We run robotics training centres, and our own technicians keep the machines working and pay for the parts. We need a full-size electric humanoid robot that walks on two legs, with its own wheeled hoist, for teaching, trials and demonstrations.

1. Volume: 100 sets a year.
2. Robot: adult proportions, 1.45 to 1.85 m tall, at most 75 kg, with five-fingered hands.
3. Motion: walk on level indoor floors, squat until the knees are bent 90 degrees, and rise again.
4. Payload: 3 kg in each hand, with the arm stretched out.
5. Parking: the hoist holds the robot upright with all power off. One person rolls both.
6. Hoist rating: 150 kg on a level floor. It lifts the robot until the soles are 250 mm clear, under a 2.6 m ceiling.
7. Hoist handling: at most 55 kg. Empty, it passes a doorway 800 mm wide and 2,000 mm high. It may be prepared with hand tools.
8. Energy: one hour of mixed standing and walking on its own battery. It charges from our 54.6 V, 5 A chargers, which have GX16 plugs.
9. Stop: one button on the robot cuts power to all joints and leaves the computers running, so that we keep the logs.
10. Repair: our technicians change any joint's drive with hand tools. Spare drives for the whole robot, hands included, come in at most eight kinds.
11. Surfaces: students stand close, so no drive, board or battery lies open. The large surfaces are smooth and wipe clean.
12. Surroundings: dry rooms, 10 to 35 °C.

The maker is a precision machine builder with a small assembly team. Tools made for one piece must simply open and shut, without moving cores. Assembly is by hand, on benches.

The designer's answer:

**What the legs and arms must hold**

I size at the limit: 75 kg of robot plus 6 kg in the hands, or 795 N. Thigh and shin are 350 mm each.

- Standing on one leg, knee bent 30°: the knee, whose axis I set back by 15 mm, is 76 mm ahead of the load. About 76 kg lies above it: 57 N m.
- Squat at 90°: the ankle allows 40° of shin lean, so the knee is 350 × sin 40° − 15 × cos 40° = 213 mm ahead of the ankle. Half of 71.6 kg gives 75 N m a knee.
- Hip roll on one leg: trunk, arms and load, 48 kg on 100 mm, and the free leg, 16.6 kg on about 215 mm, make 82 N m.
- Shoulder, arm level: 3 kg at 584 mm is 17 N m, and the arm itself adds about 12.

**Main choices**

| Question | Chosen | Weighed | Why it loses |
|---|---|---|---|
| Holding with power off | Hoist, no joint brakes | A brake in every leg drive | Adds length and mass to 12 drives, and still can't move a dead robot |
| Hoist form | Mast, boom and ram | Four-legged gantry | It must stand above a 1.66 m robot lifted 250 mm, with slings: too high for a 2 m door |
| Knee drive | High in the thigh, crank and rod | On the knee axis | 114 mm across, against a leg 96 mm deep there; at 135 mm below the hip it has 15 % of the swing inertia it would have at 350 |
| Ankle | Two calf drives, two rods | One drive on each axis | One 22 N m drive an axis; sharing gives 42 in pitch and 28 in roll |

**One drive in four sizes**

Twenty-one joint drives share one construction: frameless motor, cycloidal gear set, crossed roller bearing and hollow shaft. Eight bought miniature actuators serve neck, forearms and wrists, and twelve worm gear motors the hands. That makes six kinds of spare.

| Joint | Needs, N m | Rated / peak |
|---|---|---|
| Knee | 57 walking, 75 squatting | 74 / 206 |
| Hip roll | 82, in every other step | 74 / 206 |
| Ankle pitch | 42 holds the weight 53 mm ahead of the ankle | 42 / 116 |
| Shoulder | about 29 | 32 / 91 |
| Elbow | about 14 | 22 / 60 |
| Wrist pitch | about 5.3 | 5.5 / 11 |

The large drive's rating is 2.4 N m × 35 × 0.88 = 74 N m. Three hardened dowels carry each output's torque. On the small drive they see 60 N m / (3 × 11.5 mm) = 1,740 N each, or 138 MPa if they share equally.

The hip turns in the order roll, yaw, pitch. The yaw drive therefore feels the peaks of its neighbours as a tilting moment, √(206² + 206²) = 291 N m. It gets its own size, with a 50 × 80 bearing and six M6 output screws.

**The knee linkage**

Crank and lever are 45 mm long and stand 25° from the line of centres at both ends of the 130° swing. The rod then carries 206 / (0.045 × sin 25°) = 10.8 kN. Its waist is 14 × 8 mm, and its pins lie 216 mm apart. In steel it buckles at about 27 kN; in aluminium it would at 9 kN. The rod runs 41 mm outside the leg's middle, so the 15 mm knee pin also bends, at about 510 MPa, and has to be hardened.

The knee axis lies 15 mm behind the leg's line, so a limp leg tends to fold backwards. A tail on the knee block meets a bridge in the shin 2° past straight.

**The hoist at 150 kg**

The load pin travels from 830 to 2,210 mm above the floor.

- Ram: the worst place is the bottom, 1,470 N × 773 / 127 mm = 8.9 kN. Boom and spreader add about 0.4 kN. The ram gives 10 kN.
- Boom, 48.3 × 5 tube: 1,203 N m at the ram's lug, 180 MPa.
- Mast, 50 × 50 × 4: 1,335 N m, about 135 MPa.
- Legs, 50 × 40 × 3: 800 N on 852 mm. That is 182 MPa at the front bolt hole, with the welded sleeve's help left out. S355 yields at 355 MPa, 1.9 times the highest of these stresses.
- Tipping: at full reach the pin stays 8 mm behind the front wheels' contact, even with the castors trailing inward.

The legs splay 15° for use. For a doorway, one bolt in each comes out and the leg swings straight.

**Pieces and processes**

| Family | Material | Process | What it asks of the shape |
|---|---|---|---|
| Limb frames, hip and waist brackets | 7075-T6 | Milled, anodised | Cutter radii in the corners, few set-ups |
| Torso plates, foot plates | 6061-T6 | Laser-cut or milled | Flat faces; dowels place the torso plates |
| Drive housings, hubs, shafts | 6061, 7075 | Turned | Bearing seats cut in one chucking |
| Knee and ankle cranks, knee rod, pins | 42CrMo4 | Milled or turned; pins hardened and ground | Grinding allowance |
| Large front covers, helmet, hoods, backpack, drive caps | ABS, PC, PC-ABS | Moulded | 1° draft; edges where the halves shut lean 3° |
| Rear, joint and hand covers, fingers | PA12 | Powder printed, the large ones painted | Tongues and undercuts are free |
| Hoist | S355 | Sawn, bent or laser-cut, welded, powder coated | Pin holes in lugs reamed after welding |

I keep moulds for smooth visible covers and for the drive caps, of which 2,100 a year are needed. Their openings lie along the pull or run out to an edge, so the tools open and shut without moving cores: met. At 100 sets a year, printing saves the other tools.

**Power, cables and stop**

A 48 V, 15 Ah pack sits behind the chest frame, under a backpack that carries the charging socket. Six fused chains leave the power board. Each leg's pair of 4 mm² cores runs from drive to drive, at the hip through the hollow shafts: 6.8 mm across in a 9 mm bore. Grommets at the outputs make the cable twist along the bore and not pull on its plug.

One contact of the stop button opens the contactor; the other shuts the pack's main outlet. The computers use a second outlet.

**Assembly and service**

Each drive is built and run in on the bench, then seated on a pilot and a clocking pin with six screws. Pelvis, legs, torso frame, arms and head follow. Each cable is threaded before the next link closes its joint. The limbs get their covers as they are built, the trunk gets its own last. The back covers' screws are reached from outside, most of the front covers' from behind, with the back covers off. The battery is behind four backpack screws and four of its own.

**Check against the brief**

1. Volume: the processes suit 100 sets; capacity is to be confirmed.
2. Size and mass: 1.66 m, between 1.45 and 1.85, and five fingers on each hand: met. Mass is estimated at 60 kg against 75; to be weighed.
3. Walking and squatting: the knee bends 130° against the 90° asked, and the drives' peaks cover both. At 75 kg a held squat needs 75 N m a knee, and standing on one leg 82 N m at the hip, against 74 rated, so both are for short spells. Gait to be tested.
4. Payload: by estimate the arm joints hold 3 kg, with little spare: about 3 N m at the shoulder and 0.2 N m at the wrist. The finger screws and wrist covers asked for below take a part of both, so this isn't shown yet: the moments are to be summed again with them, then tested, and a wrist that falls short needs a stronger actuator. The finger motors' 0.5 N m is high for their size, so grip is to be tested.
5. Parking: the slings and the self-locking ram hold the robot upright with power off, met. Rolling effort to be tested.
6. Hoist: 150 kg met by calculation for the ram, boom, mast and legs; crossbar, forks, mast socket, lugs, spreader, hooks, pins and welds are still to be worked out, slings and proof load to be tested. The pin rises 335 mm from parking; less about 20 mm of slack, the soles clear by about 310 mm. Highest point 2.29 m, met.
7. Handling: about 44 kg against 55, to be weighed. With legs straight it is about 723 mm wide with every castor turned outward, and 1.48 m high with the boom down, against 800 mm and 2 m: met.
8. Energy: 720 Wh allows an average of 720 W for the hour; to be tested. Hard work at 66 A empties the pack in about 14 minutes. The GX16 charging socket bears 7 A against the chargers' 5, but has two contacts: the match is open until the buyer tells us the plugs' pins and polarity.
9. Stop: met. With no brakes, a robot stopped away from its hoist falls. Trials need the slings on or a clear floor. So the contactor must close only with both slings hooked on, or by a trainer's radio key outside a barrier that stands farther off than the robot can fall; the key must also stop the robot, whose own button is out of reach there. A sling that comes off later must make the robot stand still and not cut its power, or it drops beside whoever unhooked it; the switches and the load of catching it are to be worked out and tested.
10. Repair: six kinds of drive against eight allowed, met. Changing one with hand tools is to be tried on every joint of limbs, waist and neck. In the hands it is missed: the levers are bonded to the motors' shafts, and the pins of the fingers' links into the palm, so not even a whole finger comes off cleanly. Screws must replace the adhesive and the pressed pins in the fingers, and the links' pins must draw out of the palm, so that a motor comes out alone; the room for them is to be worked out, and as the fingers stand 2 mm apart, the palm must grow if they do.
11. Surfaces: boards and battery are covered. Missed at the hip yaw drives, the wrist actuators, the neck pitch actuator and the finger motors, whose closed housings stay partly in the open. Each needs a printed, painted cover on the link that carries it, which may cost some joint travel. The wrist link passes 2.5 mm under the wrist pitch actuator, so the cover must be thin there; the levers run 0.5 mm beside the finger motors, so they must be broadened to hide those sides themselves. The large surfaces are moulded or painted and wipe clean: met. Bare, the printed covers at waist, pelvis and inner thighs would be too rough for that, so they are painted black.
12. Surroundings: drive temperature at 35 °C is to be tested, with the added covers on.

One limit goes on the hoist's label: on a slope it carries the robot only. At 10° it tips forward with about 110 kg, an estimate still to be tested.

The model that follows doesn't yet have the sling interlock with its barrier and radio key, the screws and loose link pins in the hands, or the missing drive covers. I'll release no set until they are in and tested.

design.py (build123d, millimetres) builds the pieces and their assembly, and ends with product, the parts list, where each made piece names the folder of its shop programs. Its other words: bodies: what moves as one, the first standing still; joins: how the copies of a body hold; joints: a tree, each at 0 in the pose drawn; loops: pins that close a linkage; couples: gears, screws, belts and cables; cables: drawn only; order: each copy with the way it comes from, and how far; show: about six seconds of the product at work; carries: the load of its use; yearly: how many are made in a year; spec: the ratings, loads, sizes and flows of such a product; drives: what moves each axis; tools: tool points with their payload; balances: it walks, flies, swims or balances. Part 1 of 5:

FILE: design.py
"""Full-size electric humanoid, parked under its wheeled hoist. x is the robot's left, y its back."""
import math
from bisect import bisect
from collections import defaultdict, namedtuple
from contextlib import contextmanager
from functools import cache
from itertools import accumulate

from build123d import *


# ---------------------------------------------------------------- sizes
# Axes, for the left side of the robot standing straight
HIP_X, LEG_X = 100, 118  # hip roll and yaw axes; middle of the leg
ROLL_Z, PITCH_Z, KNEE_Z, ANKLE_Z = 890, 780, 430, 80
KNEE_Y = 15  # the knee axis lies behind the leg's line, so that it folds far
WAIST_Z, SHOULDER_Z, ELBOW_Z = 992, 1315, 1075
ARM_X, ELBOW_Y = 183, -12
TWIST_Z, WRIST_Z, HAND_Z = 964, 880, 826
NECK_Y, NECK_Z, NOD_Z = 15, 1372, 1456

# Screws, by thread: pitch, clearance hole, head, counterbore
PITCH = {2.5: 0.45, 3: 0.5, 4: 0.7, 5: 0.8, 6: 1, 8: 1.25, 10: 1.5, 12: 1.75}
CLEAR = {2.5: 2.9, 3: 3.4, 4: 4.5, 5: 5.5, 6: 6.6, 8: 9, 10: 11, 12: 13}
HEAD_D = {2.5: 4.5, 3: 5.5, 4: 7, 5: 8.5, 6: 10, 8: 13, 10: 16, 12: 18}
CBORE = {2.5: 5, 3: 6.2, 4: 8, 5: 9.5, 6: 11}
SUNK = 0.2  # a head lies this far under the face
LEAD = 0.4  # lead-in chamfer
SLIP = 0.03  # play of a pilot in its bore
GLUE = 0.05  # play of a bonded seat
TIGHT = 0.03  # interference of a press fit
BUSH_OVER, SEAL_OVER, LIP_UNDER = 0.05, 0.2, 0.6  # bushes and seals as sold, before they are pressed in
LIGHT_PRESS, FLOAT = 0.005, 0.01  # a ball bearing's tight seats, k5 and K6; the seat that its floating ring slides in, G6

# Four sizes of one hollow-shaft drive. Its mounting face is z = 0 and its output points to +z.
Ring = namedtuple("Ring", "bore od width pitch roller grams")  # crossed roller bearing
Motor = namedtuple("Motor", "od stack length gap_d bore rim torque peak rpm grams")  # frameless motor
Face_ = namedtuple("Face_", "pilot pcd screw count plate")  # a bolted face, and the plate that goes on it
Drive = namedtuple("Drive", "name od mount out flange_d ring gear_w ratio gear_grams motor tie_l out_l dowel")
SMALL = Drive("Small", 72, Face_(47, 66, 3, 6, 6), Face_(14, 23, 3, 6, 6), 35, Ring(30, 55, 10, 42.1, 3.8, (71, 49)), 14, 49, (115, 135, 12),
              Motor(60, 10, 19, 43, 33, 1.8, 0.5, 1.4, 4000, (68, 72, 54)), 40, 20, (4, 24))
MEDIUM = Drive("Medium", 82, Face_(57, 76, 3, 6, 6), Face_(14, 31, 4, 6, 8), 45, Ring(40, 65, 10, 52, 3.8, (93, 67)), 15, 49, (145, 230, 13),
               Motor(70, 10, 20, 51, 40, 2, 0.75, 2.1, 3500, (89, 106, 72)), 40, 25, (5, 24))
HIP = Drive("Hip", 95, Face_(73, 88, 4, 6, 8), Face_(14, 39, 6, 6, 12), 60, Ring(50, 80, 13, 64, 4.9, (155, 115)), 16, 49, (200, 380, 14),
            Motor(80, 8, 18, 59, 48, 2, 0.75, 2.1, 3500, (95, 110, 75)), 40, 30, (6, 28))  # for hip yaw: its bearing and flange take the roll and pitch drives' peaks as a tilting moment
LARGE = Drive("Large", 114, Face_(78, 107, 4, 6, 8), Face_(14, 48, 5, 6, 10), 65, Ring(60, 90, 13, 74.2, 4.9, (173, 127)), 19, 35, (310, 600, 17),
              Motor(100, 15, 27, 75, 62, 2.5, 2.4, 6.7, 2100, (255, 255, 177)), 50, 30, (6, 28))
EFFICIENCY = 0.88  # of a cycloidal set, whose ring has one pin more than its ratio
LIP, SEAL_W, SEAL_H = 2, 4, 3.5  # the bearing's shoulder; the output seal's width and section
SEAL_LEAD = (0.6, 1.6)  # the 20 degree cone that leads the hub through the seal's lip
RING_FLANGE, RING_WALL, NIP = 4, 4, 0.1  # of the pin ring; its flange stands off the housing, so that the tie screws clamp the output bearing
SPIGOT, HUB_SPIGOT, OUT_PILOT = 1.5, 3, 3
ROTOR_BEARING = (15, 24, 5)  # 6802
WAVE_SPRING, SPRING_ROOM, SPRING_FREE, SPRING_OVER = (19.2, 23.8, 0.3, 3), 1.6, 3.5, 0.2  # preloads the rotor's bearings: bore, outside, thickness, waves; its heights fitted and free; how far it is drawn into the ring
ECCENTRIC_D, NOSE_D, NOSE_FLATS, SHAFT_BORE, TUBE_D, TUBE_BORE, TUBE_STOP = 19, 14.5, 13, 11, 10, 9, 1.5
BOARD_D, BOARD_T, BOARD_HOLE = 56, 1.6, 12
BOARD_SCREW_R, BOARD_SCREW_ANGLES, BOARD_BOSS = 25, (90, 157.5, 270), 5  # the board is screwed to three bosses on the end shield's rim; angles are from its plugs, seen from the cap
PAD_T, PAD_ROOM, PAD_FROM, RIM_BORE = 0.5, 0.4, 80, 42  # the heat-conducting pad under the bridge: free, squeezed between board and rim, the angle that it begins at
POCKET_R, POCKET_W, POCKET_HALF = 21, 12, 66  # in the rim, for the DC link's capacitors and the socket's pins
CAP_D, CAP_WALL, CAP_ROOM = 59.4, 1.4, 5.4
DISC_D, DISC_T, DISC_GAP, DISC_SEAT, DISC_HUB, READER_R = 30, 1.7, 1.3, 14, (13, 3.7, 2.5), 11.24  # the encoder discs; each stands its gap off the board, 0.4 off its reader
DISC_SET = 0.3  # room behind the rotor's disc, which is pressed on with a gauge that stops on the board's bosses
LEAD_R, LEAD_D, LEAD_ANGLES = 17.6, 1.6, (135, 180, 225)  # the motor's three leads
SENSOR_ANGLE, SENSOR_PITCH, SENSOR_LEAD, SENSOR_HOLE, LEAD_WAY = 157.5, 1.8, 0.45, 0.6, 3.4  # its thermistor's two leads; the end shield's four holes, with room for sleeves
PLUG, POLE_PITCH, POLE_D = (15.5, 25.5, 31.5), 5.4, 5.2  # the twin socket on the board: from, its mouth, the end of the plugs in it; its four poles
MOTOR_PINS = [(LEAD_R * math.cos(math.radians(a)), LEAD_R * math.sin(math.radians(a))) for a in LEAD_ANGLES]
SENSOR_PINS = [tuple(Vector(LEAD_R, s * SENSOR_PITCH / 2).rotate(Axis.Z, SENSOR_ANGLE))[:2] for s in (-1, 1)]
PLUG_PINS, PIN_HOLE, CAN_SOCKET = [(18, k * POLE_PITCH) for k in (1.5, 0.5, -0.5, -1.5)], 1.7, (17, 14.6)
HOOD_SCREW_R = 35  # a large drive's spare holes, for the cover over it
PRESSED = 0.02  # how much smaller a dowel's tight hole is
RING_DOWELS = (0, 180)  # they carry the pin ring's torque; degrees from the plugs
OUT_DOWELS, DOWEL_BEHIND = (0, 120, 240), 7  # hardened, ISO 8734: tight in the hub, they slide into reamed holes of the link, and carry the peak torque without friction
DOWEL_ROOM = 0.1  # round dowels whose places scatter more: in the bought carrier, where retaining compound fills it, and from the jig-drilled torso plates
FRAME_DOWEL = (4, 12)

# The bought miniature actuator of neck and wrists
Mini = namedtuple("Mini", "name od length mount out flange_d bore rated peak rpm")
MINI = Mini("Mini", 46, 44, Face_(30, 38, 3, 4, 5), Face_(10, 18, 3, 4, 5), 25, 6, 5.5, 11, 60)

HIP_IN = 3.5  # the legs lean together
ARM_BACK, ELBOW_BENT, FINGERS_BENT, THUMB_SWUNG, THUMB_BENT = 4, 13, 15, 30, 15
ARM_OUT = {1: 7.5, -1: 4.5}

# Skins: rows (z, x0, x1, y0, y1, fullness) about the link's own joint; where the seam lies; lower end, upper end; draft; the axis that the halves part along
Form = namedtuple("Form", "rows seam bottom top draft pull", defaults=(None, None, 0, "y"))
WALL, SEAM, DRAFT = 2.4, 0.6, 1
SHUT_OFF, EDGE_R = 3, 0.5  # the lean of an edge along which a mould's halves shut on each other; the round on an edge that crosses its wall at a slant
HEAD = Form(((6, -50, 50, -78, 48, 2.6), (30, -64, 64, -92, 72, 2.6), (72, -77, 77, -101, 96, 2.5), (112, -81, 81, -100, 104, 2.4), (204, -81, 81, -96, 104, 2.4)), -20, None, (80, "dome"), DRAFT)
COLLAR = Form(((0, -66, 66, -82, 52, 2.5), (12, -58, 58, -66, 50, 2.4), (24, -48, 48, -51, 46, 2.2), (36, -44, 44, -44, 44, 2)), 0)
TORSO = Form(((10, -108, 108, -88, 84, 2.8), (58, -112, 112, -102, 88, 2.8), (138, -122, 122, -113, 92, 3), (228, -130, 130, -113, 94, 3.4), (300, -131, 131, -102, 92, 4), (345, -131, 131, -92, 88, 4), (400, -130, 130, -84, 84, 4)), 0, None, (38, "flat"), DRAFT)
PELVIS = Form(((-60, -132, 132, -72, 92, 3.2), (-20, -152, 152, -84, 98, 3.4), (30, -156, 156, -90, 100, 3.4), (70, -136, 136, -90, 94, 3), (110, -109, 109, -88, 85, 2.8)), 0, draft=DRAFT)
UPPER_ARM = Form(((-166, -42, 42, -42, 50, 2.8), (-110, -44, 44, -44, 50, 3), (-50, -47, 47, -43, 50, 3.4), (-14, -48, 48, -41, 50, 3.8), (48, -48, 48, -41, 50, 3.8)), 3, None, (48, "y"), DRAFT)
ELBOW = Form(((-48, -48, 40, -46, 48, 3.6), (12, -48, 40, -45, 51, 3.6), (38, -46, 40, -33, 55, 3.4), (56, -44, 40, -24, 57, 3.2), (71.4, -41, 40, -21, 59, 3)), 10, (47, "x"))
FOREARM = Form(((-131, -34, 34, -22, 46, 2.3), (-100, -37, 37, -24, 49, 2.4), (-59, -39, 39, -24, 50, 2.6)), 12)
SLEEVE = Form(((2, -34.5, 34.5, -30, 30, 4.4), (30, -34, 34, -31, 31, 3.2), (62, -33, 33, -33, 33, 2.3)), 0)
PALM = Form(((-103, -12, 12, -42, 42, 6), (-84, -15, 15, -43, 43, 5), (-60, -17, 16, -40, 40, 3.6), (-31, -16, 16, -28, 30, 3.2)), 0)
THIGH = Form(((-396, -46, 57, -38, 60, 5), (-340, -46, 57, -44, 62, 5), (-280, -50, 60, -54, 66, 4.8), (-210, -63, 64, -68, 72, 5), (-135, -72, 68, -77, 77, 5.2), (-60, -72, 68, -78, 77, 4.8), (-22, -69, 66, -73, 73, 4.4), (58, -68, 62, -67, 67, 4.2)), -34, None, (56, "x"), DRAFT, "x")
INNER_THIGH = THIGH._replace(rows=tuple((*row[:5], 2.4) for row in THIGH.rows))
SHIN = Form(((-338, -37, 37, -51, 32, 3), (-290, -43, 43, -57, 40, 3.6), (-230, -48, 48, -70, 45, 3.8), (-180, -50, 50, -76, 46, 3.8), (-110, -50, 50, -76, 46, 3.8), (-60, -48, 48, -72, 42, 3.2), (0, -43, 43, -60, 36, 2.6)), -8, draft=DRAFT)
CALF = SHIN._replace(rows=tuple((*row[:4], row[4] + 3, row[5] + 1.2) for row in SHIN.rows), draft=0)  # fuller, round the cranks
SHOE = Form(((-75, -51, 51, -170, 82, 3.2), (-57, -51, 51, -162, 82, 3.2), (-42, -50, 50, -140, 80, 3.2), (-27, -49, 49, -100, 77, 3.4), (-9, -47, 47, -62, 72, 3.4)), -8)
POST_D, POST_BORE, POST_FLOOR, TAP_PILOT = 9.5, 6.5, 3, 2.4  # the posts that carry the covers
POST_WALL, BOSS_D, INSERT = 1.5, 7.5, (4, 6)  # of moulded posts; the bosses that take a threaded insert
TONGUE, TONGUE_PLAY = (16, 4, 1.6), 0.3  # on the printed halves: width, reach under the other half, thickness
HEAD_WELL, PACK_WELL = 9.5, 9  # the longest posts need stouter core pins
STANDOFFS = {"head": 55, "chest": 40, "arm": 65, "shin": 55}  # from a frame to the bosses of its front cover

# Where each drive sits on the link that carries it: origin, the way its output points, the way its dowel lies
Seat = namedtuple("Seat", "origin out dowel")
ROLL_SEAT = Seat((0, 76, 0), (0, -1, 0), (0, 0, -1))  # from the hip roll centre
WAIST_SEAT = Seat((0, 0, WAIST_Z - ROLL_Z - 7), (0, 0, 1), (0, -1, 0))
YAW_SEAT = Seat((0, 0, -29), (0, 0, -1), (1, 0, 0))
YAW_OUTPUT = YAW_SEAT._replace(origin=(HIP_X - LEG_X, 0, ROLL_Z - PITCH_Z + YAW_SEAT.origin[2]))  # the same face, from the hip pitch centre
PITCH_SEAT = Seat((17, 0, 0), (1, 0, 0), (0, 1, 0))
KNEE_SEAT = Seat((17, 0, -135), (1, 0, 0), (0, 0, -1))
ANKLE_SEATS = (Seat((0, 0, -100), (0, 1, 0), (0, 0, -1)), Seat((0, 0, -180), (0, 1, 0), (0, 0, -1)))  # from the knee
SHOULDER_SEAT = Seat((112 - ARM_X, 0, 0), (1, 0, 0), (0, 1, 0))  # from the shoulder centre
ARM_SEAT = Seat((0, 37, 0), (0, 1, 0), (1, 0, 0))
TURN_SEAT = Seat((0, 0, -162), (0, 0, -1), (0, -1, 0))
TURN_OUTPUT = Seat((0, -ELBOW_Y, SHOULDER_Z - ELBOW_Z - 162), (0, 0, -1), (0, -1, 0))  # the same face, from the elbow
ELBOW_SEAT = Seat((26, 0, 0), (1, 0, 0), (0, 0, 1))
TWIST_SEAT = Seat((0, -ELBOW_Y, TWIST_Z - ELBOW_Z), (0, 0, -1), (0, 1, 0))
SPAR_OUTPUT = Seat((0, 0, TWIST_Z - WRIST_Z), (0, 0, -1), (0, 1, 0))  # the same face, from the wrist
WRIST_SEAT = Seat((17, 0, 0), (1, 0, 0), (0, 0, 1))
HAND_SEAT = Seat((0, 17, 0), (0, 1, 0), (0, 0, 1))
ROLL_CLOCK, YAW_CLOCK, KNEE_CLOCK, ANKLE_CLOCKS = 240, 180, 0, (60, 120)  # how far each drive's plugs are turned from its dowel
WAIST_CLOCK, SHOULDER_CLOCK, ARM_CLOCK, TURN_CLOCK, ELBOW_CLOCK = 0, 180, 60, 0, 0

# Legs
SADDLE = (17, -26, 38)  # of the roll bracket: its height, where it begins before the yaw axis, half its width at the back
KNEE = (KNEE_Y, KNEE_Z - PITCH_Z)  # from the hip pitch axis
KNEE_CRANK, KNEE_EYE, KNEE_LEAD = 45, 13, 25  # crank and lever; their ends; their angle from the line of centres with the leg straight
KNEE_CENTRES = math.hypot(KNEE[0], KNEE[1] - KNEE_SEAT.origin[2])
KNEE_ANGLE = KNEE_LEAD + math.degrees(math.asin(KNEE[0] / KNEE_CENTRES))
KNEE_LEVER = (KNEE_CRANK * math.sin(math.radians(KNEE_ANGLE)), -KNEE_CRANK * math.cos(math.radians(KNEE_ANGLE)))
KNEE_STOP = 2  # degrees past straight at which the knee block's tail meets a bridge in the shin's fork
TAIL_ROOT, TAIL_TIP, TAIL_R = 28, 42, 6  # the ends of the tail's flat, from the knee, and the rounds there
BRIDGE_T, BRIDGE_TOP = 12, -32  # its front face lies under the knee axis
LEG_FACE, KNUCKLE = 36, 17  # outer face of thigh, crank and shin; half the knee block
KNEE_SCREWS, KNEE_DOWELS, KNEE_DOWEL = [(y, z) for y in (-16, 2) for z in (-254, -284)], [(-7, z) for z in (-254, -284)], (6, 16)
Bush = namedtuple("Bush", "bore od length flange")
KNEE_BUSH, ROD_BUSH, ANKLE_BUSH = Bush(15, 17, 12, 23), Bush(15, 17, 9, 23), Bush(10, 12, 9, 18)
THIGH_POSTS, HIP_CAP_POSTS = ((-30, -74), (30, -66), (-34, -208), (-33, -255)), ((-9, -50), (9, -50))
ANKLE = (-KNEE_Y, ANKLE_Z - KNEE_Z)  # from the knee
CROSS, EAR = 16, 8  # half the ankle cross; a fork's ear
END_PLAY = 0.1  # at each bush
FORK, KNEE_FORK = CROSS + 1 + END_PLAY, KNUCKLE + 1 + END_PLAY
ROD_PIN_HEAD, CRANK_PIN_SUNK, ROD_PIN_TIGHT = (17, 1), 1.2, 0.05  # the knee rod's pins are pressed in from behind, up to their heads, H7/x6
ANKLE_PITCH, ANKLE_ROLL = (-40, 50), (-25, 25)  # the cranks stay 25 degrees from dead centre at every corner of these
ANKLE_CRANK, CRANK_BOSS, CRANK_DOWN = 34, 5, 8
ANCHOR, BALL_D, BALL_NECK, BALL_FOOT, ROD_END_L = (22, 33, -11), 15, 9, 15, 36  # the rods' lower balls, from the ankle
CRANK_BALL = SMALL.mount.plate + 1 + SMALL.out.plate + CRANK_BOSS + BALL_NECK  # their upper ones, from the drive's face
SOLE_T, FOOT_T = 5, 8
FOOT_SCREWS = [(x, y) for x in (-7.5, 7.5) for y in (-22, 30)]
SHOE_POSTS = {-1: ((-20, -95), (20, -95)), 1: ((-18, 60), (18, 60))}
SHIN_POSTS, SHIN_FRONT_POSTS, CALF_POSTS = ((0, -244),), ((-28, -140), (28, -140)), ((0, -140), (0, -222))
HOOD_R, HOOD_ROUND = 65, 20
YAW_TOP, YAW_WING, YAW_NOSE, CABLE_WAY = 34, 46, 30, 16  # half widths of the yaw bracket's saddle; the groove in it

# Pelvis and torso; the torso's heights are from the waist
PELVIS_SCREWS = [(x, z) for x in (-32, 32) for z in (44, 78)]
PELVIS_DOWELS, PELVIS_BACK_POSTS = ((-20, 44), (20, 44)), ((0, -28), (-47, 76), (47, 76))
PELVIS_POSTS, PILLAR_D, PILLAR_L = ((-16, -28), (16, -28), (-62, 68), (62, 68)), 12, 136  # the pillars that carry the front cover
FRAME_Y, FRAME_T, BASE_T, TOP_Z, TOP_T = 44, 6, 12, 375, 10
SHOULDER_H = SHOULDER_Z - WAIST_Z
BASE_SCREWS, TOP_SCREWS, SIDE_SCREWS = (-45, 0, 45), (-60, 60), (-39, 39)
BASE_DOWELS, TOP_DOWELS, SIDE_DOWELS = (-22, 22), (-40, 40), (-29, 29)
CHEST_POSTS, BELLY_POSTS = ((-85, 262), (85, 262), (-52, 80), (52, 80)), ((-45, 26), (45, 26))
BACK_POSTS, LOIN_POSTS, PACK_POSTS = ((-108, 268), (108, 268), (-104, 345), (104, 345)), ((-28, 30), (28, 30)), ((-36, 86), (36, 86), (-48, 346), (48, 346))
PACK, PACK_DEPTH = (-92, 92, 72, 366, 42), 142
STOP_AT, ON_AT, CHARGE_AT, PANEL_DEEP = (0, 332), (34, 316), (-34, 316), 24  # on the backpack; how far the last two reach in
BATTERY, BATTERY_EARS = (156, 80, 196, 202), [(x, z) for x in (-56, 56) for z in (98, 306)]  # width, depth, height, middle
BATTERY_PEGS, PEG = ((-56, 272), (56, 272)), (6, 16)  # it hangs on these while its screws go in
COMPUTER, COMPUTERS_Z = (110, 40, 72), (148, 226)
CONTACTOR_AT, CONVERTER_AT, UNIT_SCREWS = (-28, 66), (28, 66), 13
FANS, FAN_PITCH = ((-36, 222), (36, 222)), 50
POWER_BOARD, POWER_Z, POWER_HOLES, STANDOFF = (140, 84), 144, [(x, z) for x in (-65, 0, 65) for z in (-37, 37)], 8
POWER_PLUGS = {"battery": (0, -24), "left leg": (47, -31), "right leg": (-47, -31), "left arm": (46, 34), "right arm": (-46, 34), "neck": (15, 35), "waist": (25, -35), "brake resistor": (-25, -35),
               "computer": (64, 8), "second outlet": (-63, -18), "contactor": (-64, 0), "stop button": (-64, 18), "left fan": (29, 37), "right fan": (-29, 37), "thermal switch": (-35, -36)}
PLUG_H, BATTERY_POLES, CORE_GAP = 18, 14, 0.2
CHAINS = {"left leg": (25, 50), "right leg": (25, 50), "left arm": (6, 20), "right arm": (6, 20), "waist": (3, 15), "neck": (1, 10)}  # amperes at work, and of the fuse
BRAKE_OHMS, BRAKE_FUSE, BRAKE_SIZE, BRAKE_Z, BRAKE_HOLES = 3.3, 15, (60, 26, 16), 100, (-20, 20)  # the resistor that takes the braking energy when the battery cannot
MAIN_CABLE, LEG_CABLE, ARM_CABLE, WRIST_CABLE, THIN_CABLE = 5.6, 3.3, 2.1, 1.6, 1.2  # each core: 10, 4, 1.5, 0.75 and 0.25 mm2, fine strands in FEP
CONTROL_CABLE, CAMERA_CABLE, STRAP = 4, 1.8, 11  # four cores in a jacket; RG178
BUS_CABLE = 6  # eight twisted pairs of 0.08 mm2 in a screen: six CAN channels, reset, watchdog and ground
FINGER_CABLE = 2  # six cores in a jacket: two of 0.08 mm2 for the motor, four of 0.03 for the encoder's supply, ground and two tracks
SERVICE_LOOP = (18, 2, 8, (-3, 72, 338))  # the stop button's lead lies coiled over the battery: radius, turns, pitch, middle of the first turn
LEG_GRIP, ARM_GRIP, WRIST_GRIP, NECK_GRIP = 7, 4.5, 3.5, 6  # the grommets' bores
EYE_AT, EYE_BOSS = (88, 0), 17
COLLAR_POSTS = ((-46, 0), (46, 0))
ARMHOLE_R, ARCH_Z, ARCH_R, BELLY_Z, BELLY_R = 62, 170, 97, 37, 99
BELLY_SEAM, BELLY_SEAM_W, BELLY_SEAM_DEEP = ((ARCH_R, 167), (88, 115), (62, 70)), 3, 0.8

# Arms, hands and head
ARM_POSTS, ARM_LOW_POST = [(x, z) for x in (-12, 12) for z in (-52, -80)], (0, -140)
ARM_RIB = (19, 23.5, 5.5)  # the upper arm frame's two ribs: from, to, height
SPAR_WEB = 3.5  # half its thickness
ELBOW_POSTS_Y, FOREARM_POST_Z, SLEEVE_POSTS = (4, 20), -63, ((-7, 38), (7, 38))
FINGER_Y, KNUCKLE_Z, PALM_PAD = (-30, -10, 10, 30), -112, (-12.5, 4, -82, 52, 28, 3)  # the pad's seat, its middle, its size
THUMB_AT, THUMB_KNUCKLE, THUMB_TILT = (-13, -40, -50), (36, 0, -48), 30  # the thumb's swing axis; its knuckle from there
FINGERS = ("index finger", "middle finger", "ring finger", "little finger")
PALM_SCREWS = [(x, y) for x in (-9, 9) for y in (-16, 14)]
HEAD_POSTS, CAMERA_Z = ((-26, 55), (26, 55), (-26, 135), (26, 135)), 100

# The hoist, drawn from the floor under its mast; the tubes' walls bear 150 kg at full reach
HOIST_AT, HOIST_TURN = (-25, 670, 0), 7
CASTOR_H, CASTOR_D, CASTOR_TRAIL, RIVET_NUT_LIP = 87, 75, 26, 1.5
LEG_TUBE, CROSS_TUBE, MAST_TUBE, SOCKET_TUBE = (50, 40, 3, 5), (80, 50, 5, 8), (50, 50, 4, 6), (60, 60, 4, 6)  # width, height, wall, corner
BASE_LOW = CASTOR_H + RIVET_NUT_LIP
BASE_MIDDLE = BASE_LOW + LEG_TUBE[1] / 2
BASE_TOP = BASE_MIDDLE + CROSS_TUBE[1] / 2
FORK_X, SPLAY, LEG_AHEAD, LEG_BEHIND = 265, 15, 940, 320  # where a leg's line crosses the crossbar's, and its lengths from there
FORK_AT = Pos(FORK_X, 0, BASE_MIDDLE) * Rot(0, 0, SPLAY)
FORK_T, FORK_BOLTS, FORK_THROAT, FORK_WEB_L, FORK_EYE = 8, 120, 33, 140, 18  # each fork is a channel of two plates and a web; its bolts' spacing; from the leg's line to the web
LEG_SLEEVE = (20, CROSS_TUBE[1])  # welded through the leg at each bolt, which clamps it between the plates
CROSS_HALF = FORK_X - (FORK_THROAT + FORK_T) / math.cos(math.radians(SPLAY))
LUG_T = 6
LEAN, MAST_L, SOCKET_L, KNOBS_AT, HOOK_KNOB_AT = 6, 1265, 235, (50, 175), 1205  # lengths along the mast
MAST_HOLE, MAST_HOLE_AT, BLANKING_D = 12, 1165, 18  # the mast hangs by this hole for coating; a black plug shuts it
BOOM_PIVOT_AT, RAM_FOOT_AT, HANDLE_AT, BOX_AT = 1315, (-80, 595), 890, 700
BOOM_D, BOOM_WALL, BOOM_TAIL, BOOM_RISE, BOOM_BEND, BOOM_R, BOOM_FIRST, BOOM_LAST = 48.3, 5, 30, 39, 34, 300, 635, 255
RAM_HEAD_AT, LUG_DROP = 170, 50
RAM = dict(closed=590, stroke=250, pin=12.1, lug=32, rod=30, tube=50, motor=60, offset=60, can=115, gear=55)
HOIST_PIN, BOOM_BUSH, SWIVEL, SWIVEL_BUSH = 12, (16, 49), (20, 34), Bush(12, 14, 9, 20)  # outside and length of the boom's bush, and of the spreader's sleeve
SPREADER_D, SPREADER_WALL, SPREADER_R, SPREADER_DROP, SPREADER_RUNS, HANGER_L = 32, 3, 64, 27, (34, 118, 42), 46
HOOK_D, HOOK_R, HOOK_AT, HOOK_RUNS = 12, 30, 206, (12, 20)
SPREADER_TURN, ROPE_SEAT = 20, 65  # as parked, with two equal slings both taut; how far round its hook each rope lies
HANDLE_D, HANDLE_WALL, HANDLE_R, HANDLE_HALF, HANDLE_UP, GRIP_L, HANDLE_TILT = 25, 2, 50, 135, 205, 175, 8
SNAP_L, SNAP_WIRE, SNAP_ENDS, ROPE_D, ROPE_LOOP, HANGER_EYE, PIN_STUD = 80, 8, (10, 16), 5, 85, 14, 16
HANDSET, HANDSET_MAGNET, HANDSET_AT = (130, 42, 20), (25, 4), 830


# ---------------------------------------------------------------- lofted skins
FRONT, BACK, OUTER, INNER = -1, 1, 1, -1  # the sides of a seam
AXES = {"x": Vector(1, 0, 0), "y": Vector(0, 1, 0)}


def arch(row, side, lean=(0, 0)):
    """One side of a rounded outline, widest at the seam; n is 2 for an ellipse and 6 for a near square. lean draws it in, across and along the form."""
    h, u0, u1, v0, v1, n, seam = row
    half, deep = (u1 - u0) / 2, (v1 if side > 0 else v0) - seam
    turns = [k * math.pi / 400 for k in range(401)]
    rise = [abs(math.sin(t)) ** (2 / n) if 0 < k < 400 else 0 for k, t in enumerate(turns)]
    inward = min(lean[0] * abs(deep), half / 3)
    fine = [(h + lean[1] * abs(deep) * r, u0 + half + (half - inward * r) * math.copysign(abs(math.cos(t)) ** (2 / n), math.cos(t)), seam + deep * r) for t, r in zip(turns, rise)]
    run = [0, *accumulate(math.dist(a, b) for a, b in zip(fine, fine[1:]))]
    spots = [(bisect(run, s := run[-1] * k / 16) - 1, s) for k in range(1, 16)]
    between = [[a + (b - a) * (s - run[i]) / (run[i + 1] - run[i]) for a, b in zip(fine[i], fine[i + 1])] for i, s in spots]
    ways = [Vector(way * lean[1], -inward / abs(deep), way * side) * (run[-1] / 16) for way in (1, -1)]
    return Edge.make_spline([Vector(*p) for p in (fine[0], *between, fine[-1])], ways, parameters=list(range(17)), scale=False)


def rounded(row, depth, how):
    """Rows that close an end over depth: a dome, a barrel about x or y, or a flat with a round edge."""
    x, y0, y1, z0, z1, n, mid = row
    y, out = (y0 + y1) / 2, []
    for f in (0.12, 0.2, 0.3, 0.4, 0.5, 0.6, 0.7, 0.8, 0.87, 0.93, 0.97, 0.99, 1):
        fy, fz = {"dome": (f, f), "x": (1, f), "y": (f, 1 - (1 - f) ** 4 * 0.4), "flat": (1, 1)}[how]
        edge = abs(depth) * (1 - f) * (how == "flat")
        out.append((x + depth * (1 - math.sqrt(1 - f * f)), y + (y0 - y) * fy + edge, y + (y1 - y) * fy - edge, mid + (z0 - mid) * fz + edge, mid + (z1 - mid) * fz - edge, n, mid))
    return out


def even(rows):
    """Rows at even steps, on curves that pass through the given ones and never overshoot them."""
    steps = [math.hypot(b[0] - a[0], max(abs(v - u) for u, v in zip(a[1:5], b[1:5]))) for a, b in zip(rows, rows[1:])]
    rates = [[(v - u) / h for u, v in zip(a, b)] for a, b, h in zip(rows, rows[1:], steps)]
    slopes = [rates[0], *([2 * p * q / (p + q) if p * q > 0 else 0 for p, q in zip(a, b)] for a, b in zip(rates, rates[1:])), rates[-1]]
    out, count = [], min(max(round(sum(steps) / 15), 16), 30)
    for i in range(count):
        s, k = i * sum(steps) / (count - 1), 0
        while k < len(steps) - 1 and s > steps[k]:
            s, k = s - steps[k], k + 1
        t, h = s / steps[k], steps[k]
        out.append([(1 + 2 * t) * (1 - t) ** 2 * a + t * (1 - t) ** 2 * h * p + t * t * (3 - 2 * t) * b + t * t * (t - 1) * h * q for a, b, p, q in zip(rows[k], rows[k + 1], slopes[k], slopes[k + 1])])
    return out


@cache
def skin(form, wall=0.0, side=0):
    """The solid through a form's rows, or with wall the room inside it. With side it is one half, with its draft, and reaches a little past the seam."""
    rows, seam, bottom, top, draft, pull = form
    if pull == "x":  # the rows are worked across and along the pull
        rows, top = [(z, -y1, -y0, x0, x1, n) for z, x0, x1, y0, y1, n in rows], (top[0], "y")
    rows = [(*r, seam - side * (1 + wall / 2)) for r in rows]
    middle, reach, slant = (rows[0][0] + rows[-1][0]) / 2, (rows[-1][0] - rows[0][0]) / 2, math.tan(math.radians(draft))
    if wall:
        slope = lambda k, i: (rows[min(k + 1, len(rows) - 1)][i] - rows[max(k - 1, 0)][i]) / (rows[min(k + 1, len(rows) - 1)][0] - rows[max(k - 1, 0)][0])
        rows = [(r[0], *(r[i] + wall * math.hypot(1, slope(k, i)) * (1 if i % 2 else -1) for i in range(1, 5)), *r[5:]) for k, r in enumerate(rows)]
    for way, how in ((1, bottom), (-1, top)):
        first, rest = (rows[0], rows[1:]) if way > 0 else (rows[-1], rows[-2::-1])
        first = (first[0] + way * (wall if how else -bool(wall)), *first[1:])
        rows = ((rounded(first, way * max(how[0] - wall, 1), how[1]) if how else [first]) + rest)[::way]
    upright, sections = Plane(origin=(0, 0, 0), x_dir=(0, 0, 1), z_dir=AXES[pull]), []
    for row in even(rows):
        curve = arch(row, side or BACK, (slant, slant * (middle - row[0]) / reach) if side else (0, 0))
        sections.append(upright * Wire([curve, Edge.make_line(curve @ 1, curve @ 0) if side else arch(row, FRONT)]))
    return Solid.make_loft(sections)


# ---------------------------------------------------------------- sketches and holes
def facing(origin, z_dir, x_dir=None):
    return Plane(origin=origin, x_dir=x_dir, z_dir=z_dir)


X, Y, Z = Vector(1, 0, 0), Vector(0, 1, 0), Vector(0, 0, 1)
UP_FROM = (Align.CENTER, Align.CENTER, Align.MIN)
DOWN_FROM = (Align.CENTER, Align.CENTER, Align.MAX)


def outline(*corners):
    """A face whose edge runs anticlockwise round circles (u, v, r); r = 0 is a sharp corner and r < 0 a hollow one."""
    if len(corners) == 1:
        return Face(Wire.make_circle(corners[0][2], Plane(corners[0][:2])))
    normals = [math.atan2(b[1] - a[1], b[0] - a[0]) - math.acos((a[2] - b[2]) / math.dist(a[:2], b[:2])) for a, b in zip(corners, corners[1:] + corners[:1])]
    on = lambda c, t: Vector(c[0] + c[2] * math.cos(t), c[1] + c[2] * math.sin(t))
    edges = []
    for k, c in enumerate(corners):
        come, go = normals[k - 1], normals[k]
        sweep_ = math.copysign(1, c[2]) * ((math.copysign(1, c[2]) * (go - come)) % math.tau)
        if c[2] and 1e-6 < abs(sweep_) < math.tau - 1e-6:
            edges.append(Edge.make_three_point_arc(on(c, come), on(c, come + sweep_ / 2), on(c, go)))
        edges.append(Edge.make_line(on(c, go), on(corners[(k + 1) % len(corners)], go)))
    return Face(Wire(edges))


def both_sides(*corners):
    """Corners of the right half, from the bottom up, followed by their mirror images."""
    return (*corners, *((-u, v, r) for u, v, r in corners[::-1] if u))


def box_of(u0, u1, v0, v1, r=0):
    return (u0 + r, v0 + r, r), (u1 - r, v0 + r, r), (u1 - r, v1 - r, r), (u0 + r, v1 - r, r)


def slab(axis, start, end, *corners, mode=Mode.ADD):
    """Extrudes an outline along x (drawn in y, z), y (in x, z) or z (in x, y) from start to end."""
    plane, way = {"x": (Plane.YZ.offset(start), X), "y": (Plane.XZ.offset(-start), Y), "z": (Plane.XY.offset(start), Z)}[axis]
    extrude(plane * outline(*corners), amount=end - start, dir=way, mode=mode)


def turned(*corners, mode=Mode.ADD):
    """Revolves a closed profile (diameter, z) or (diameter, z, chamfer) about z."""
    flat, points = [Vector(c[0] / 2, 0, c[1]) for c in corners], []
    for k, c in enumerate(corners):
        points += [flat[k] + (flat[j] - flat[k]).normalized() * c[2] for j in (k - 1, (k + 1) % len(flat))] if len(c) > 2 else [flat[k]]
    revolve(Face(Wire.make_polygon(points)), Axis.Z, mode=mode)


def bore(places, *steps):
    """Stepped holes (diameter, depth), each from the face at its place, whose z points out of the metal."""
    profile = [(0, 0), *(p for k, (d, depth) in enumerate(steps) for p in ((d / 2, -steps[k - 1][1] if k else 0), (d / 2, -depth))), (0, -steps[-1][1])]
    tool = Solid.revolve(Face(Wire.make_polygon([(r, 0, z) for r, z in profile])), 360, Axis.Z)
    add([tool.moved(place) for place in places], mode=Mode.SUBTRACT)


def tapped(places, d, depth, through=False):
    bore(places, *([(d, depth)] if through else [(d, depth), (round(d - PITCH[d], 2), depth + 3 * PITCH[d])]))


def dowel_holes(places, room=DOWEL_ROOM):
    """Blind and reamed, for the dowels of a frame."""
    d, length = FRAME_DOWEL
    bore(places, (d + room, length / 2 + 0.5), (round((d + room - 0.2) * 20) / 20, length / 2 + 2.5))


def counterbored(places, d, thickness, depth=None):
    bore(places, (CBORE[d], depth or d + SUNK), (CLEAR[d], thickness))


def countersunk(places, d, thickness):
    rim = 2.24 * d + 2 * SUNK
    bore(places, (CLEAR[d], thickness))
    add([Solid.make_cone(0, rim / 2, rim / 2).moved(p * Pos(0, 0, -rim / 2)) for p in places], mode=Mode.SUBTRACT)


def bolt_circle(face, z=0, count=None):
    count = count or face.count
    return [Rot(0, 0, 180 / face.count + k * 360 / count) * Pos(face.pcd / 2, 0, z) for k in range(count)]


def proud(drive):
    """How far the output stands before the mounting face: it clears the link's plate by 1."""
    return drive.mount.plate + 1


def sunk(drive, face):
    """Depth of the counterbores; the miniature actuator's thin plates take low button heads."""
    return (1.8 if drive is MINI else face.screw) + SUNK


def drive_seat(at, drive, over=0, clock=0, even=None):
    """Pilot bore, screw holes and clocking hole in the plate that carries a drive; over is more metal on the output's side.
    A plate that serves both limbs is even across x or y, and has the other limb's clocking hole too."""
    m = drive.mount
    bore([at * Pos(0, 0, m.plate + over)], (m.pilot, m.plate + over))
    counterbored([at * p for p in bolt_circle(m, m.plate + over)], m.screw, m.plate + over, sunk(drive, m) + over)
    if drive is not MINI:
        hole = at * Rot(0, 0, clock) * Pos(m.pcd / 2, 0, m.plate + over)
        shift = AXES[even] * (-2 * hole.position.dot(AXES[even])) if even else Vector()
        bore([hole] + [Pos(shift) * hole] * (shift.length > 1), (m.screw + 0.1, m.plate + over))


def output_seat(seat, drive, over=0, flush=True):
    """Pilot bore, screw holes and dowel holes in the plate that a drive turns."""
    o, at = drive.out, seat * Pos(0, 0, proud(drive))
    bore([at * Pos(0, 0, o.plate + over)], (o.pilot, o.plate + over))
    holes = [at * p for p in bolt_circle(o, o.plate + over)]
    if flush and drive is not MINI:
        counterbored(holes, o.screw, o.plate + over, sunk(drive, o) + over)
    else:
        bore(holes, (CLEAR[o.screw], o.plate + over))
    if drive is not MINI:
        bore([at * p for p in dowel_circle(o, OUT_DOWELS, o.plate + over)], (drive.dowel[0] + SLIP, o.plate + over))


# ---------------------------------------------------------------- standard parts
@cache
def make_cap_screw(d, length):
    with BuildPart() as screw:
        turned((0, -length), (d, -length, 0.12 * d), (d, 0), (HEAD_D[d], 0), (HEAD_D[d], d, 0.08 * d), (0, d))
        with BuildSketch(Plane.XY.offset(d)):
            RegularPolygon(0.4 * d, 6, major_radius=False)
        extrude(amount=-0.55 * d, mode=Mode.SUBTRACT)
    return screw.part


@cache
def make_countersunk_screw(d, length):
    with BuildPart() as screw:
        turned((0, -length), (d, -length, 0.1 * d), (d, -0.62 * d), (2.24 * d, 0), (0, 0))
        with BuildSketch():
            RegularPolygon(d / 3, 6, major_radius=False)
        extrude(amount=-0.4 * d, mode=Mode.SUBTRACT)
    return screw.part


@cache
def make_stud(d=3, length=10):
    with BuildPart() as stud:
        turned((0, -length), (d, -length, 0.15 * d), (d, 0), (0, 0))
        with BuildSketch():
            RegularPolygon(d / 4, 6, major_radius=False)
        extrude(amount=-0.6 * d, mode=Mode.SUBTRACT)
    return stud.part


@cache
def make_dowel(d, length):
    with BuildPart() as dowel:
        turned((0, 0), (d, 0, 0.1 * d), (d, length, 0.1 * d), (0, length))
    return dowel.part


@cache
def make_ring(bore_d, od, width):
    """Washers, sleeves and the rings of ball bearings."""
    with BuildPart() as ring:
        turned((bore_d, 0), (od, 0), (od, width), (bore_d, width))
    return ring.part


@cache
def make_grommet(hole, grip):
    """Holds a cable where it leaves a drive's output, so that it twists along the bore and doesn't pull on the next plug."""
    with BuildPart() as grommet:
        turned((grip, 0, 0.6), (hole + 0.6, 0, LEAD), (hole + 0.6, 2.8), (grip, 2.8, 1.2))
    return grommet.part


@cache
def make_insert():
    od, length = INSERT
    with BuildPart() as insert:
        turned((3, -length), (od, -length), (od, 0), (3, 0))
    return insert.part


@cache
def make_ball_bearing(size, outer):
    """Seals and balls are drawn with the outer ring, the balls as one round ridge that runs in the inner ring's groove"""
    d, od, width = size
    race, ball, play = d + (od - d) * 0.32, (od - d) * 0.27, 0.1
    with BuildPart() as ring:
        add(make_ring(race + play, od, width) if outer else make_ring(d, race, width))
        with Locations((0, 0, width / 2)):
            Torus((d + od) / 4, (ball if outer else ball + play) / 2, mode=Mode.ADD if outer else Mode.SUBTRACT)
    return ring.part


# ---------------------------------------------------------------- the drive
Levels = namedtuple("Levels", "bearing gear web stack_top stack_end spigot end flange rim board cap")


@cache
def levels(d):
    """The drive's faces, from the output bearing's back to the cap."""
    over = (d.motor.length - d.motor.stack) / 2 + 1
    return Levels(*(-z for z in accumulate((LIP + d.ring.width, d.gear_w, 4.5, over, d.motor.stack, over, SPIGOT, 2.5, 3.5, BOARD_T, CAP_ROOM + CAP_WALL))))


def ring_bore(d):
    return d.ring.od - 2 * RING_WALL


def dowel_circle(face, angles, z):
    return [Rot(0, 0, a) * Pos(face.pcd / 2, 0, z) for a in angles]


def board_holes(z):
    return [Rot(0, 0, a) * Pos(BOARD_SCREW_R, 0, z) for a in BOARD_SCREW_ANGLES]


def board_screws(z):
    """The same places in the drive, where the board lies face down."""
    return [Rot(180, 0, 0) * p for p in board_holes(-z)]


def spring_floor(d):
    return levels(d).flange + 1


def carrier_thread(d):
    """Its depth: the output's screws end 0.8 short of it."""
    return d.out_l - (d.out.plate - sunk(d, d.out)) - (proud(d) + LIP + HUB_SPIGOT + NIP) + 0.8


def hood_screws():
    return [Pos(0, s * HOOD_SCREW_R, levels(LARGE).flange) * Rot(180, 0, 0) for s in (1, -1)]


@cache
def make_gear_housing(d):
    back, seal, m = levels(d).gear + RING_FLANGE + NIP, d.flange_d + 2 * SEAL_H, d.mount
    with BuildPart() as housing:
        turned((seal, SEAL_W, LEAD), (m.pilot - SLIP, SEAL_W, LEAD), (m.pilot - SLIP, 0), (d.od, 0, LEAD), (d.od, back, LEAD), (d.ring.od, back, LEAD),
               (d.ring.od, -LIP), (max(seal, d.ring.pitch) + 2, -LIP), (max(seal, d.ring.pitch) + 2, -LIP + 0.5), (seal, -LIP + 0.5))
        bore(bolt_circle(m), (m.screw, 3 * m.screw), (m.screw - PITCH[m.screw], -back))
        bore([p * Rot(180, 0, 0) for p in bolt_circle(m, back)], (m.screw, 3 * m.screw))
        bore(dowel_circle(m, RING_DOWELS, 0), (m.screw - PRESSED, -back))
    return housing.part


@cache
def make_output_hub(d):
    top, back, o = proud(d), -LIP - HUB_SPIGOT, d.out
    nose = top + OUT_PILOT
    with BuildPart() as hub:
        turned((TUBE_D + GLUE, nose - TUBE_STOP), (TUBE_BORE, nose - TUBE_STOP), (TUBE_BORE, nose, 2 * LEAD), (o.pilot - SLIP, nose, LEAD), (o.pilot - SLIP, top), (d.flange_d, top, LEAD),
               (d.flange_d, SEAL_LEAD[1] - LIP), (d.flange_d - 2 * SEAL_LEAD[0], -LIP), (d.ring.bore + 0.01, -LIP), (d.ring.bore + 0.01, back, LEAD), (TUBE_D + GLUE, back, LEAD))
        bore(bolt_circle(o, top), (CLEAR[o.screw], top - back))
        bore(dowel_circle(o, OUT_DOWELS, top), (d.dowel[0] - PRESSED, top - back))
    return hub.part


@cache
def make_motor_housing(d):
    """Holds the rotor's locating bearing."""
    z, m, seat = levels(d), d.motor, ROTOR_BEARING[1] - LIGHT_PRESS
    with BuildPart() as housing:
        turned((21, z.gear + SPIGOT), (ring_bore(d) - SLIP, z.gear + SPIGOT, LEAD), (ring_bore(d) - SLIP, z.gear), (d.od, z.gear, LEAD), (d.od, z.end, LEAD),
               (m.od + GLUE, z.end, LEAD), (m.od + GLUE, z.stack_top), (m.od - 1.6, z.stack_top), (m.od - 1.6, z.web),
               (seat, z.web, LEAD), (seat, z.web + ROTOR_BEARING[2]), (21, z.web + ROTOR_BEARING[2]))
        bore(bolt_circle(d.mount, z.gear), (CLEAR[d.mount.screw], z.gear - z.end))
    return housing.part


@cache
def make_rotor_shaft(d):
    z, journal, drum = levels(d), ROTOR_BEARING[0] + LIGHT_PRESS, d.motor.bore - SLIP
    seat, rear, disc = z.stack_top + 2, spring_floor(d) + SPRING_ROOM + ROTOR_BEARING[2], z.rim + DISC_GAP
    with BuildPart() as shaft:
        turned((SHAFT_BORE, z.bearing - 3), (NOSE_D - GLUE, z.bearing - 3, LEAD), (NOSE_D - GLUE, z.gear + 2), (journal, z.gear + 1.5), (journal, z.web), (17.5, z.web),
               (17.5, seat + 1.5), (drum + 3, seat + 1.5), (drum + 3, seat), (drum, seat), (drum, seat - 10, LEAD), (17.5, seat - 10),
               (17.5, rear), (journal, rear), (journal, disc + DISC_T + DISC_SET, LEAD / 2), (DISC_SEAT + TIGHT, disc + DISC_T + DISC_SET), (DISC_SEAT + TIGHT, disc, LEAD / 2), (SHAFT_BORE, disc))
        for s in (1, -1):  # two flats drive the eccentric
            slab("z", z.gear + 2, z.bearing, *box_of(-NOSE_D, NOSE_D, *sorted((s * NOSE_FLATS / 2, s * NOSE_D))), mode=Mode.SUBTRACT)
    return shaft.part


@cache
def end_shield_blank(d):
    z, seat, floor = levels(d), ROTOR_BEARING[1] + FLOAT, spring_floor(d)
    boss, boss_d, hole = floor + SPRING_ROOM + ROTOR_BEARING[2], ROTOR_BEARING[1] + 5, math.floor(WAVE_SPRING[0])
    with BuildPart() as blank:
        turned((seat, boss, LEAD), (boss_d, boss), (boss_d, z.spigot), (d.motor.od + GLUE - SLIP, z.spigot, LEAD), (d.motor.od + GLUE - SLIP, z.end), (d.od, z.end, LEAD), (d.od, z.flange, LEAD),
               (CAP_D, z.flange), (CAP_D, z.rim, LEAD), (RIM_BORE, z.rim), (RIM_BORE, z.flange), (hole, z.flange), (hole, floor), (seat, floor))
    return blank.part


@cache
def make_end_shield(d):
    """The rotor's rear bearing floats in it, on a wave washer. The board stands on its three bosses, and gives its heat to the rim between them."""
    z = levels(d)
    with BuildPart() as shield:
        add(end_shield_blank(d))
        with BuildSketch(Plane.XY.offset(z.rim)):
            Circle(CAP_D)
            with Locations(*(p.position for p in board_screws(0))):
                Circle(BOARD_BOSS / 2, mode=Mode.SUBTRACT)
        extrude(amount=PAD_ROOM, mode=Mode.SUBTRACT)
        with BuildSketch(Plane.XY.offset(z.rim)):
            with BuildLine():
                line = CenterArc((0, 0), POCKET_R, -POCKET_HALF, 2 * POCKET_HALF)
            SlotArc(line, POCKET_W)
        extrude(amount=z.flange - z.rim, mode=Mode.SUBTRACT)
        bore(bolt_circle(d.mount, z.end), (CLEAR[d.mount.screw], z.end - z.flange))
        tapped(board_screws(z.rim), 2.5, z.spigot - z.rim, through=True)
        bore([Rot(0, 0, -a) * Pos(LEAD_R, 0, z.spigot) for a in (*LEAD_ANGLES, SENSOR_ANGLE)], (LEAD_WAY, z.spigot - z.flange))
        if d is LARGE:
            tapped(hood_screws(), 3, z.spigot - z.flange, through=True)
    return shield.part


@cache
def make_wave_washer():
    bore_d, od, thick, waves = WAVE_SPRING
    rise = SPRING_ROOM + SPRING_OVER - thick
    rims = [Edge.make_spline([Vector(d / 2, 0, rise * math.sin(math.radians(waves * a / 2)) ** 2).rotate(Axis.Z, a) for a in range(0, 360, 15)], periodic=True) for d in (bore_d, od)]
    with BuildPart() as washer_:
        add(Solid.extrude(Face.make_surface_from_curves(*rims), Z * thick))
    return washer_.part


@cache
def make_cable_tube(d):
    """Turns with the output, shields the cable from the rotor and carries the output's encoder disc. Its length sets that disc's gap."""
    top, end = proud(d) + OUT_PILOT - TUBE_STOP, levels(d).board - DISC_GAP - DISC_HUB[2]
    with BuildPart() as tube:
        turned((TUBE_BORE, top), (TUBE_D, top), (TUBE_D, end), (TUBE_BORE, end))
    return tube.part


@cache
def make_output_disc():
    """Its tracks are the face z = 0. Its steel hub stops on the cable tube's end, and has a flared mouth for the cable."""
    od, length, seat = DISC_HUB
    with BuildPart() as disc:
        turned((TUBE_D - TIGHT, 0, LEAD), (DISC_D, 0), (DISC_D, DISC_T), (od, DISC_T), (od, length), (TUBE_BORE, length), (TUBE_BORE, seat), (TUBE_D - TIGHT, seat))
        fillet(disc.faces().sort_by(Axis.Z)[-1].inner_wires()[0].edges(), 1)
    return disc.part


@cache
def make_thermal_pad():
    with BuildPart() as pad:
        with BuildSketch(Plane.XZ.rotated((0, 0, PAD_FROM))):
            add(outline(*box_of(RIM_BORE / 2 - 0.5, CAP_D / 2 - LEAD, 0, PAD_T)))
        revolve(axis=Axis.Z, revolution_arc=360 - 2 * PAD_FROM)
        bore(board_screws(0), (BOARD_BOSS + 0.4, PAD_T))
    return pad.part


@cache
def make_driver_board():
    with BuildPart() as board:
        Cylinder(BOARD_D / 2, BOARD_T, align=UP_FROM)
        bore([Pos(0, 0, BOARD_T)], (BOARD_HOLE, BOARD_T))
        bore(board_holes(BOARD_T), (2.7, BOARD_T))
        bore([Pos(x, y, BOARD_T) for x, y in SENSOR_PINS], (SENSOR_HOLE, BOARD_T))
        bore([Pos(x, y, BOARD_T) for x, y in MOTOR_PINS + PLUG_PINS], (PIN_HOLE, BOARD_T))
    return board.part


CAP_RIM, CAP_TOP, CAP_DRAFT = 0.2 - BOARD_T, CAP_ROOM + CAP_WALL, 0.4  # the draft comes off the diameter
CAP_SCREWS, CAP_POST, CAP_FILLET = board_holes(CAP_TOP), 7.2, CAP_WALL / 2


def cap_outside():
    turned((0, CAP_RIM), (CAP_D, CAP_RIM), (CAP_D - CAP_DRAFT, CAP_TOP), (0, CAP_TOP))
    fillet(faces().sort_by(Axis.Z)[-1].edges(), CAP_FILLET + CAP_WALL)
    bore(CAP_SCREWS, (CBORE[2.5], 3))

def cap_notch():
    """A finger reaches the plugs here."""
    tall = CAP_TOP - CAP_RIM + 2
    slant = tall * math.tan(math.radians(SHUT_OFF))
    notch = outline(*box_of(PLUG[0] + 2.5 - slant, CAP_D, -CAN_SOCKET[1] - 4 - slant, CAN_SOCKET[1] + 4 + slant, 1.5))
    extrude(Plane.XY.offset(CAP_RIM - 1) * notch, amount=tall, taper=SHUT_OFF, mode=Mode.SUBTRACT)


@cache
def make_drive_cap():
    """Stands on the board's parts side, z = 0."""
    room = CAP_D - 2 * CAP_WALL
    with BuildPart() as cap:
        cap_outside()
        with BuildPart(mode=Mode.SUBTRACT) as hollow:
            turned((0, CAP_RIM), (room + CAP_DRAFT, CAP_RIM), (room, CAP_ROOM), (0, CAP_ROOM))
            for angle in BOARD_SCREW_ANGLES:
                post = outline((BOARD_SCREW_R, 0, CAP_POST / 2), (CAP_D, 0, CAP_POST / 2)).rotate(Axis.Z, angle)
                extrude(Plane.XY.offset(CAP_ROOM) * -post, amount=CAP_ROOM, taper=DRAFT, mode=Mode.SUBTRACT)
            fillet(hollow.faces().sort_by(Axis.Z)[-1].edges(), CAP_FILLET)
        bore(CAP_SCREWS, (CLEAR[2.5], CAP_TOP))
        bore([Pos(0, 0, CAP_TOP)], (BOARD_HOLE, CAP_WALL))
        cap_notch()
    return cap.part


@cache
def make_drive_plug():
    """A twin socket with its four plugs in it: the chain comes in at one pair and goes on, over the socket's own bridges, from the other.
    Supply and return are keyed differently, and each plug by itself passes the drives' bores."""
    with BuildPart() as plug:
        slab("x", PLUG[0], PLUG[1], *box_of(-2 * POLE_PITCH, 2 * POLE_PITCH, 0, POLE_D + 0.1))
        for _, y in PLUG_PINS:
            slab("x", PLUG[1], PLUG[2], (y, POLE_D / 2 + 0.05, POLE_D / 2 - 0.1))
        with Locations(*PLUG_PINS):
            Cylinder(PIN_HOLE / 2 - 0.1, BOARD_T, align=DOWN_FROM)
    return plug.part


@cache
def make_roller_ring(d, outer):
    r = d.ring
    h, c = r.roller * 0.707, r.width / 2
    with BuildPart() as ring:
        if outer:
            turned((r.pitch + 0.5, 0), (r.od, 0, 0.5), (r.od, r.width, 0.5), (r.pitch + 0.5, r.width), (r.pitch + 0.5, c + h), (r.pitch + 0.5 + 2 * h, c), (r.pitch + 0.5, c - h))
        else:  # the row of crossed rollers is one ridge on this ring
            turned((r.bore, 0, 0.5), (r.pitch - 0.5, 0), (r.pitch - 0.5, c - h), (r.pitch, c - h), (r.pitch + 2 * h, c), (r.pitch, c + h), (r.pitch - 0.5, c + h), (r.pitch - 0.5, r.width), (r.bore, r.width, 0.5))
    return ring.part


@cache
def make_output_seal(d):
    od, lip = d.flange_d + 2 * SEAL_H + SEAL_OVER, d.flange_d - LIP_UNDER
    with BuildPart() as seal:
        turned((od, 0), (od, SEAL_W), (d.flange_d + 1, SEAL_W), (lip, 1), (lip, 0.4), (d.flange_d + 1.6, 0.4), (d.flange_d + 3, SEAL_W - 1), (od - 2, SEAL_W - 1), (od - 2, 0))
    return seal.part


@cache
def make_pin_ring(d):
    """Its pins lie in its bore and are not drawn"""
    z = levels(d)
    with BuildPart() as ring:
        turned((ring_bore(d), z.bearing), (d.ring.od - SLIP, z.bearing, LEAD), (d.ring.od - SLIP, z.gear + RING_FLANGE), (d.od, z.gear + RING_FLANGE), (d.od, z.gear), (ring_bore(d), z.gear))
        bore(bolt_circle(d.mount, z.gear + RING_FLANGE), (CLEAR[d.mount.screw], RING_FLANGE))
        bore(dowel_circle(d.mount, RING_DOWELS, z.gear + RING_FLANGE), (d.mount.screw + SLIP, RING_FLANGE))
    return ring.part


@cache
def make_disc_carrier(d):
    """The output flange, whose rollers stand in two lobed discs half a turn apart. Both discs are drawn as one plain ring"""
    z, front, discs = levels(d), -LIP - HUB_SPIGOT - NIP, ring_bore(d) - 0.4
    with BuildPart() as carrier:
        turned((SHAFT_BORE, front), (d.ring.bore + 0.01, front, LEAD), (d.ring.bore + 0.01, z.bearing), (d.ring.pitch - 2, z.bearing), (d.ring.pitch - 2, z.bearing - 3), (discs, z.bearing - 3),
               (discs, z.gear + 2), (ECCENTRIC_D + 0.1, z.gear + 2), (ECCENTRIC_D + 0.1, z.bearing - 2.5), (SHAFT_BORE, z.bearing - 2.5))
        bore(bolt_circle(d.out, front), (d.out.screw, carrier_thread(d)))
        bore(dowel_circle(d.out, OUT_DOWELS, front), (d.dowel[0] + DOWEL_ROOM, DOWEL_BEHIND + 0.5))
    return carrier.part


@cache
def make_eccentric(d):
    """Captive in the set, on needle rollers between two thrust washers; the rotor shaft slides into it. Its two throws are not drawn"""
    front, back = levels(d).bearing - 3, levels(d).gear + 2
    with BuildPart() as eccentric:
        turned((0, front), (ECCENTRIC_D, front, LEAD), (ECCENTRIC_D, back), (0, back))
        with BuildSketch(Plane.XY.offset(back)):
            Circle(NOSE_D / 2)
            Rectangle(2 * NOSE_D, NOSE_FLATS + GLUE, mode=Mode.INTERSECT)
        extrude(amount=front - back, mode=Mode.SUBTRACT)
    return eccentric.part


@cache
def make_stator(d):
    return make_ring(d.motor.gap_d, d.motor.od, d.motor.stack)


@cache
def make_windings(d):
    """Both end windings, and the leads of the three phases and the thermistor, which run back to the board."""
    m, z = d.motor, levels(d)
    tall, outer, inner = (m.length - m.stack) / 2, m.od - 2 * m.rim, m.gap_d + 2.6
    with BuildPart() as windings:
        turned((inner, z.stack_top), (outer, z.stack_top), (outer, z.stack_top + tall, 1.2), (inner, z.stack_top + tall, 1.2))
        turned((inner, z.stack_end), (outer, z.stack_end), (outer, z.stack_end - tall, 1.2), (inner, z.stack_end - tall, 1.2))
        for angle, (x, y) in zip(LEAD_ANGLES, MOTOR_PINS):
            with Locations(Rot(0, 0, angle) * Pos(LEAD_R - LEAD_D / 2, 0, z.spigot + 1.2)):
                Box(inner / 2 + 2 + LEAD_D / 2 - LEAD_R, LEAD_D, LEAD_D, align=(Align.MIN, Align.CENTER, Align.MIN))
            with Locations((x, y, z.board)):
                Cylinder(LEAD_D / 2 - 0.05, z.spigot + 2 - z.board, align=UP_FROM)
        with Locations(*(Pos(x, -y, 0) * Rot(0, 0, -SENSOR_ANGLE) for x, y in SENSOR_PINS)):
            with Locations((-SENSOR_HOLE / 2, 0, z.spigot + 1.7)):
                Box(inner / 2 + 2 - LEAD_R, SENSOR_HOLE, SENSOR_HOLE, align=(Align.MIN, Align.CENTER, Align.MIN))
            with Locations((0, 0, z.board)):
                Cylinder(SENSOR_LEAD / 2, z.spigot + 2 - z.board, align=UP_FROM)
    return windings.part


@cache
def make_rotor(d):
    return make_ring(d.motor.bore, d.motor.gap_d - 1.2, d.motor.stack + 4)


# ---------------------------------------------------------------- frames and linkages
def at_seat(seat):
    return facing(*seat).location


def on_x(x, spots, way=1):
    """Places on a face across x, at (y, z); their z points along way. Likewise on_y and on_z."""
    return [facing((x, y, z), X * way, Z).location for y, z in spots]


def on_y(y, spots, way=1):
    return [facing((x, y, z), Y * way, Z).location for x, z in spots]


def on_z(z, spots, way=1):
    return [facing((x, y, z), Z * way, X).location for x, y in spots]


def other_hand(shape):
    with BuildPart() as piece:
        add(mirror(shape, Plane.YZ, mode=Mode.PRIVATE))
    return piece.part


ROLL_FACE = ROLL_SEAT.origin[1]
PELVIS_FACE = ROLL_FACE - LARGE.mount.plate


@cache
def make_pelvis_plate():
    with BuildPart() as plate:
        slab("y", PELVIS_FACE, ROLL_FACE, *both_sides((30, -56, -12), (HIP_X, 0, 60), (92, 80, -16), (60, 74, 13)))
        for s in (1, -1):
            drive_seat(Pos(s * HIP_X, 0, 0) * at_seat(ROLL_SEAT), LARGE, clock=s * ROLL_CLOCK)
        slab("y", PELVIS_FACE, ROLL_FACE, *box_of(-26, 26, -14, 30, 10), mode=Mode.SUBTRACT)  # the legs' cables pass here
        bore(on_y(ROLL_FACE, [*PELVIS_SCREWS, *PELVIS_POSTS]), (CLEAR[5], LARGE.mount.plate))
        bore(on_y(ROLL_FACE, PELVIS_DOWELS), (FRAME_DOWEL[0] - PRESSED, LARGE.mount.plate))
        tapped(on_y(ROLL_FACE, PELVIS_BACK_POSTS), 3, LARGE.mount.plate, through=True)
    return plate.part
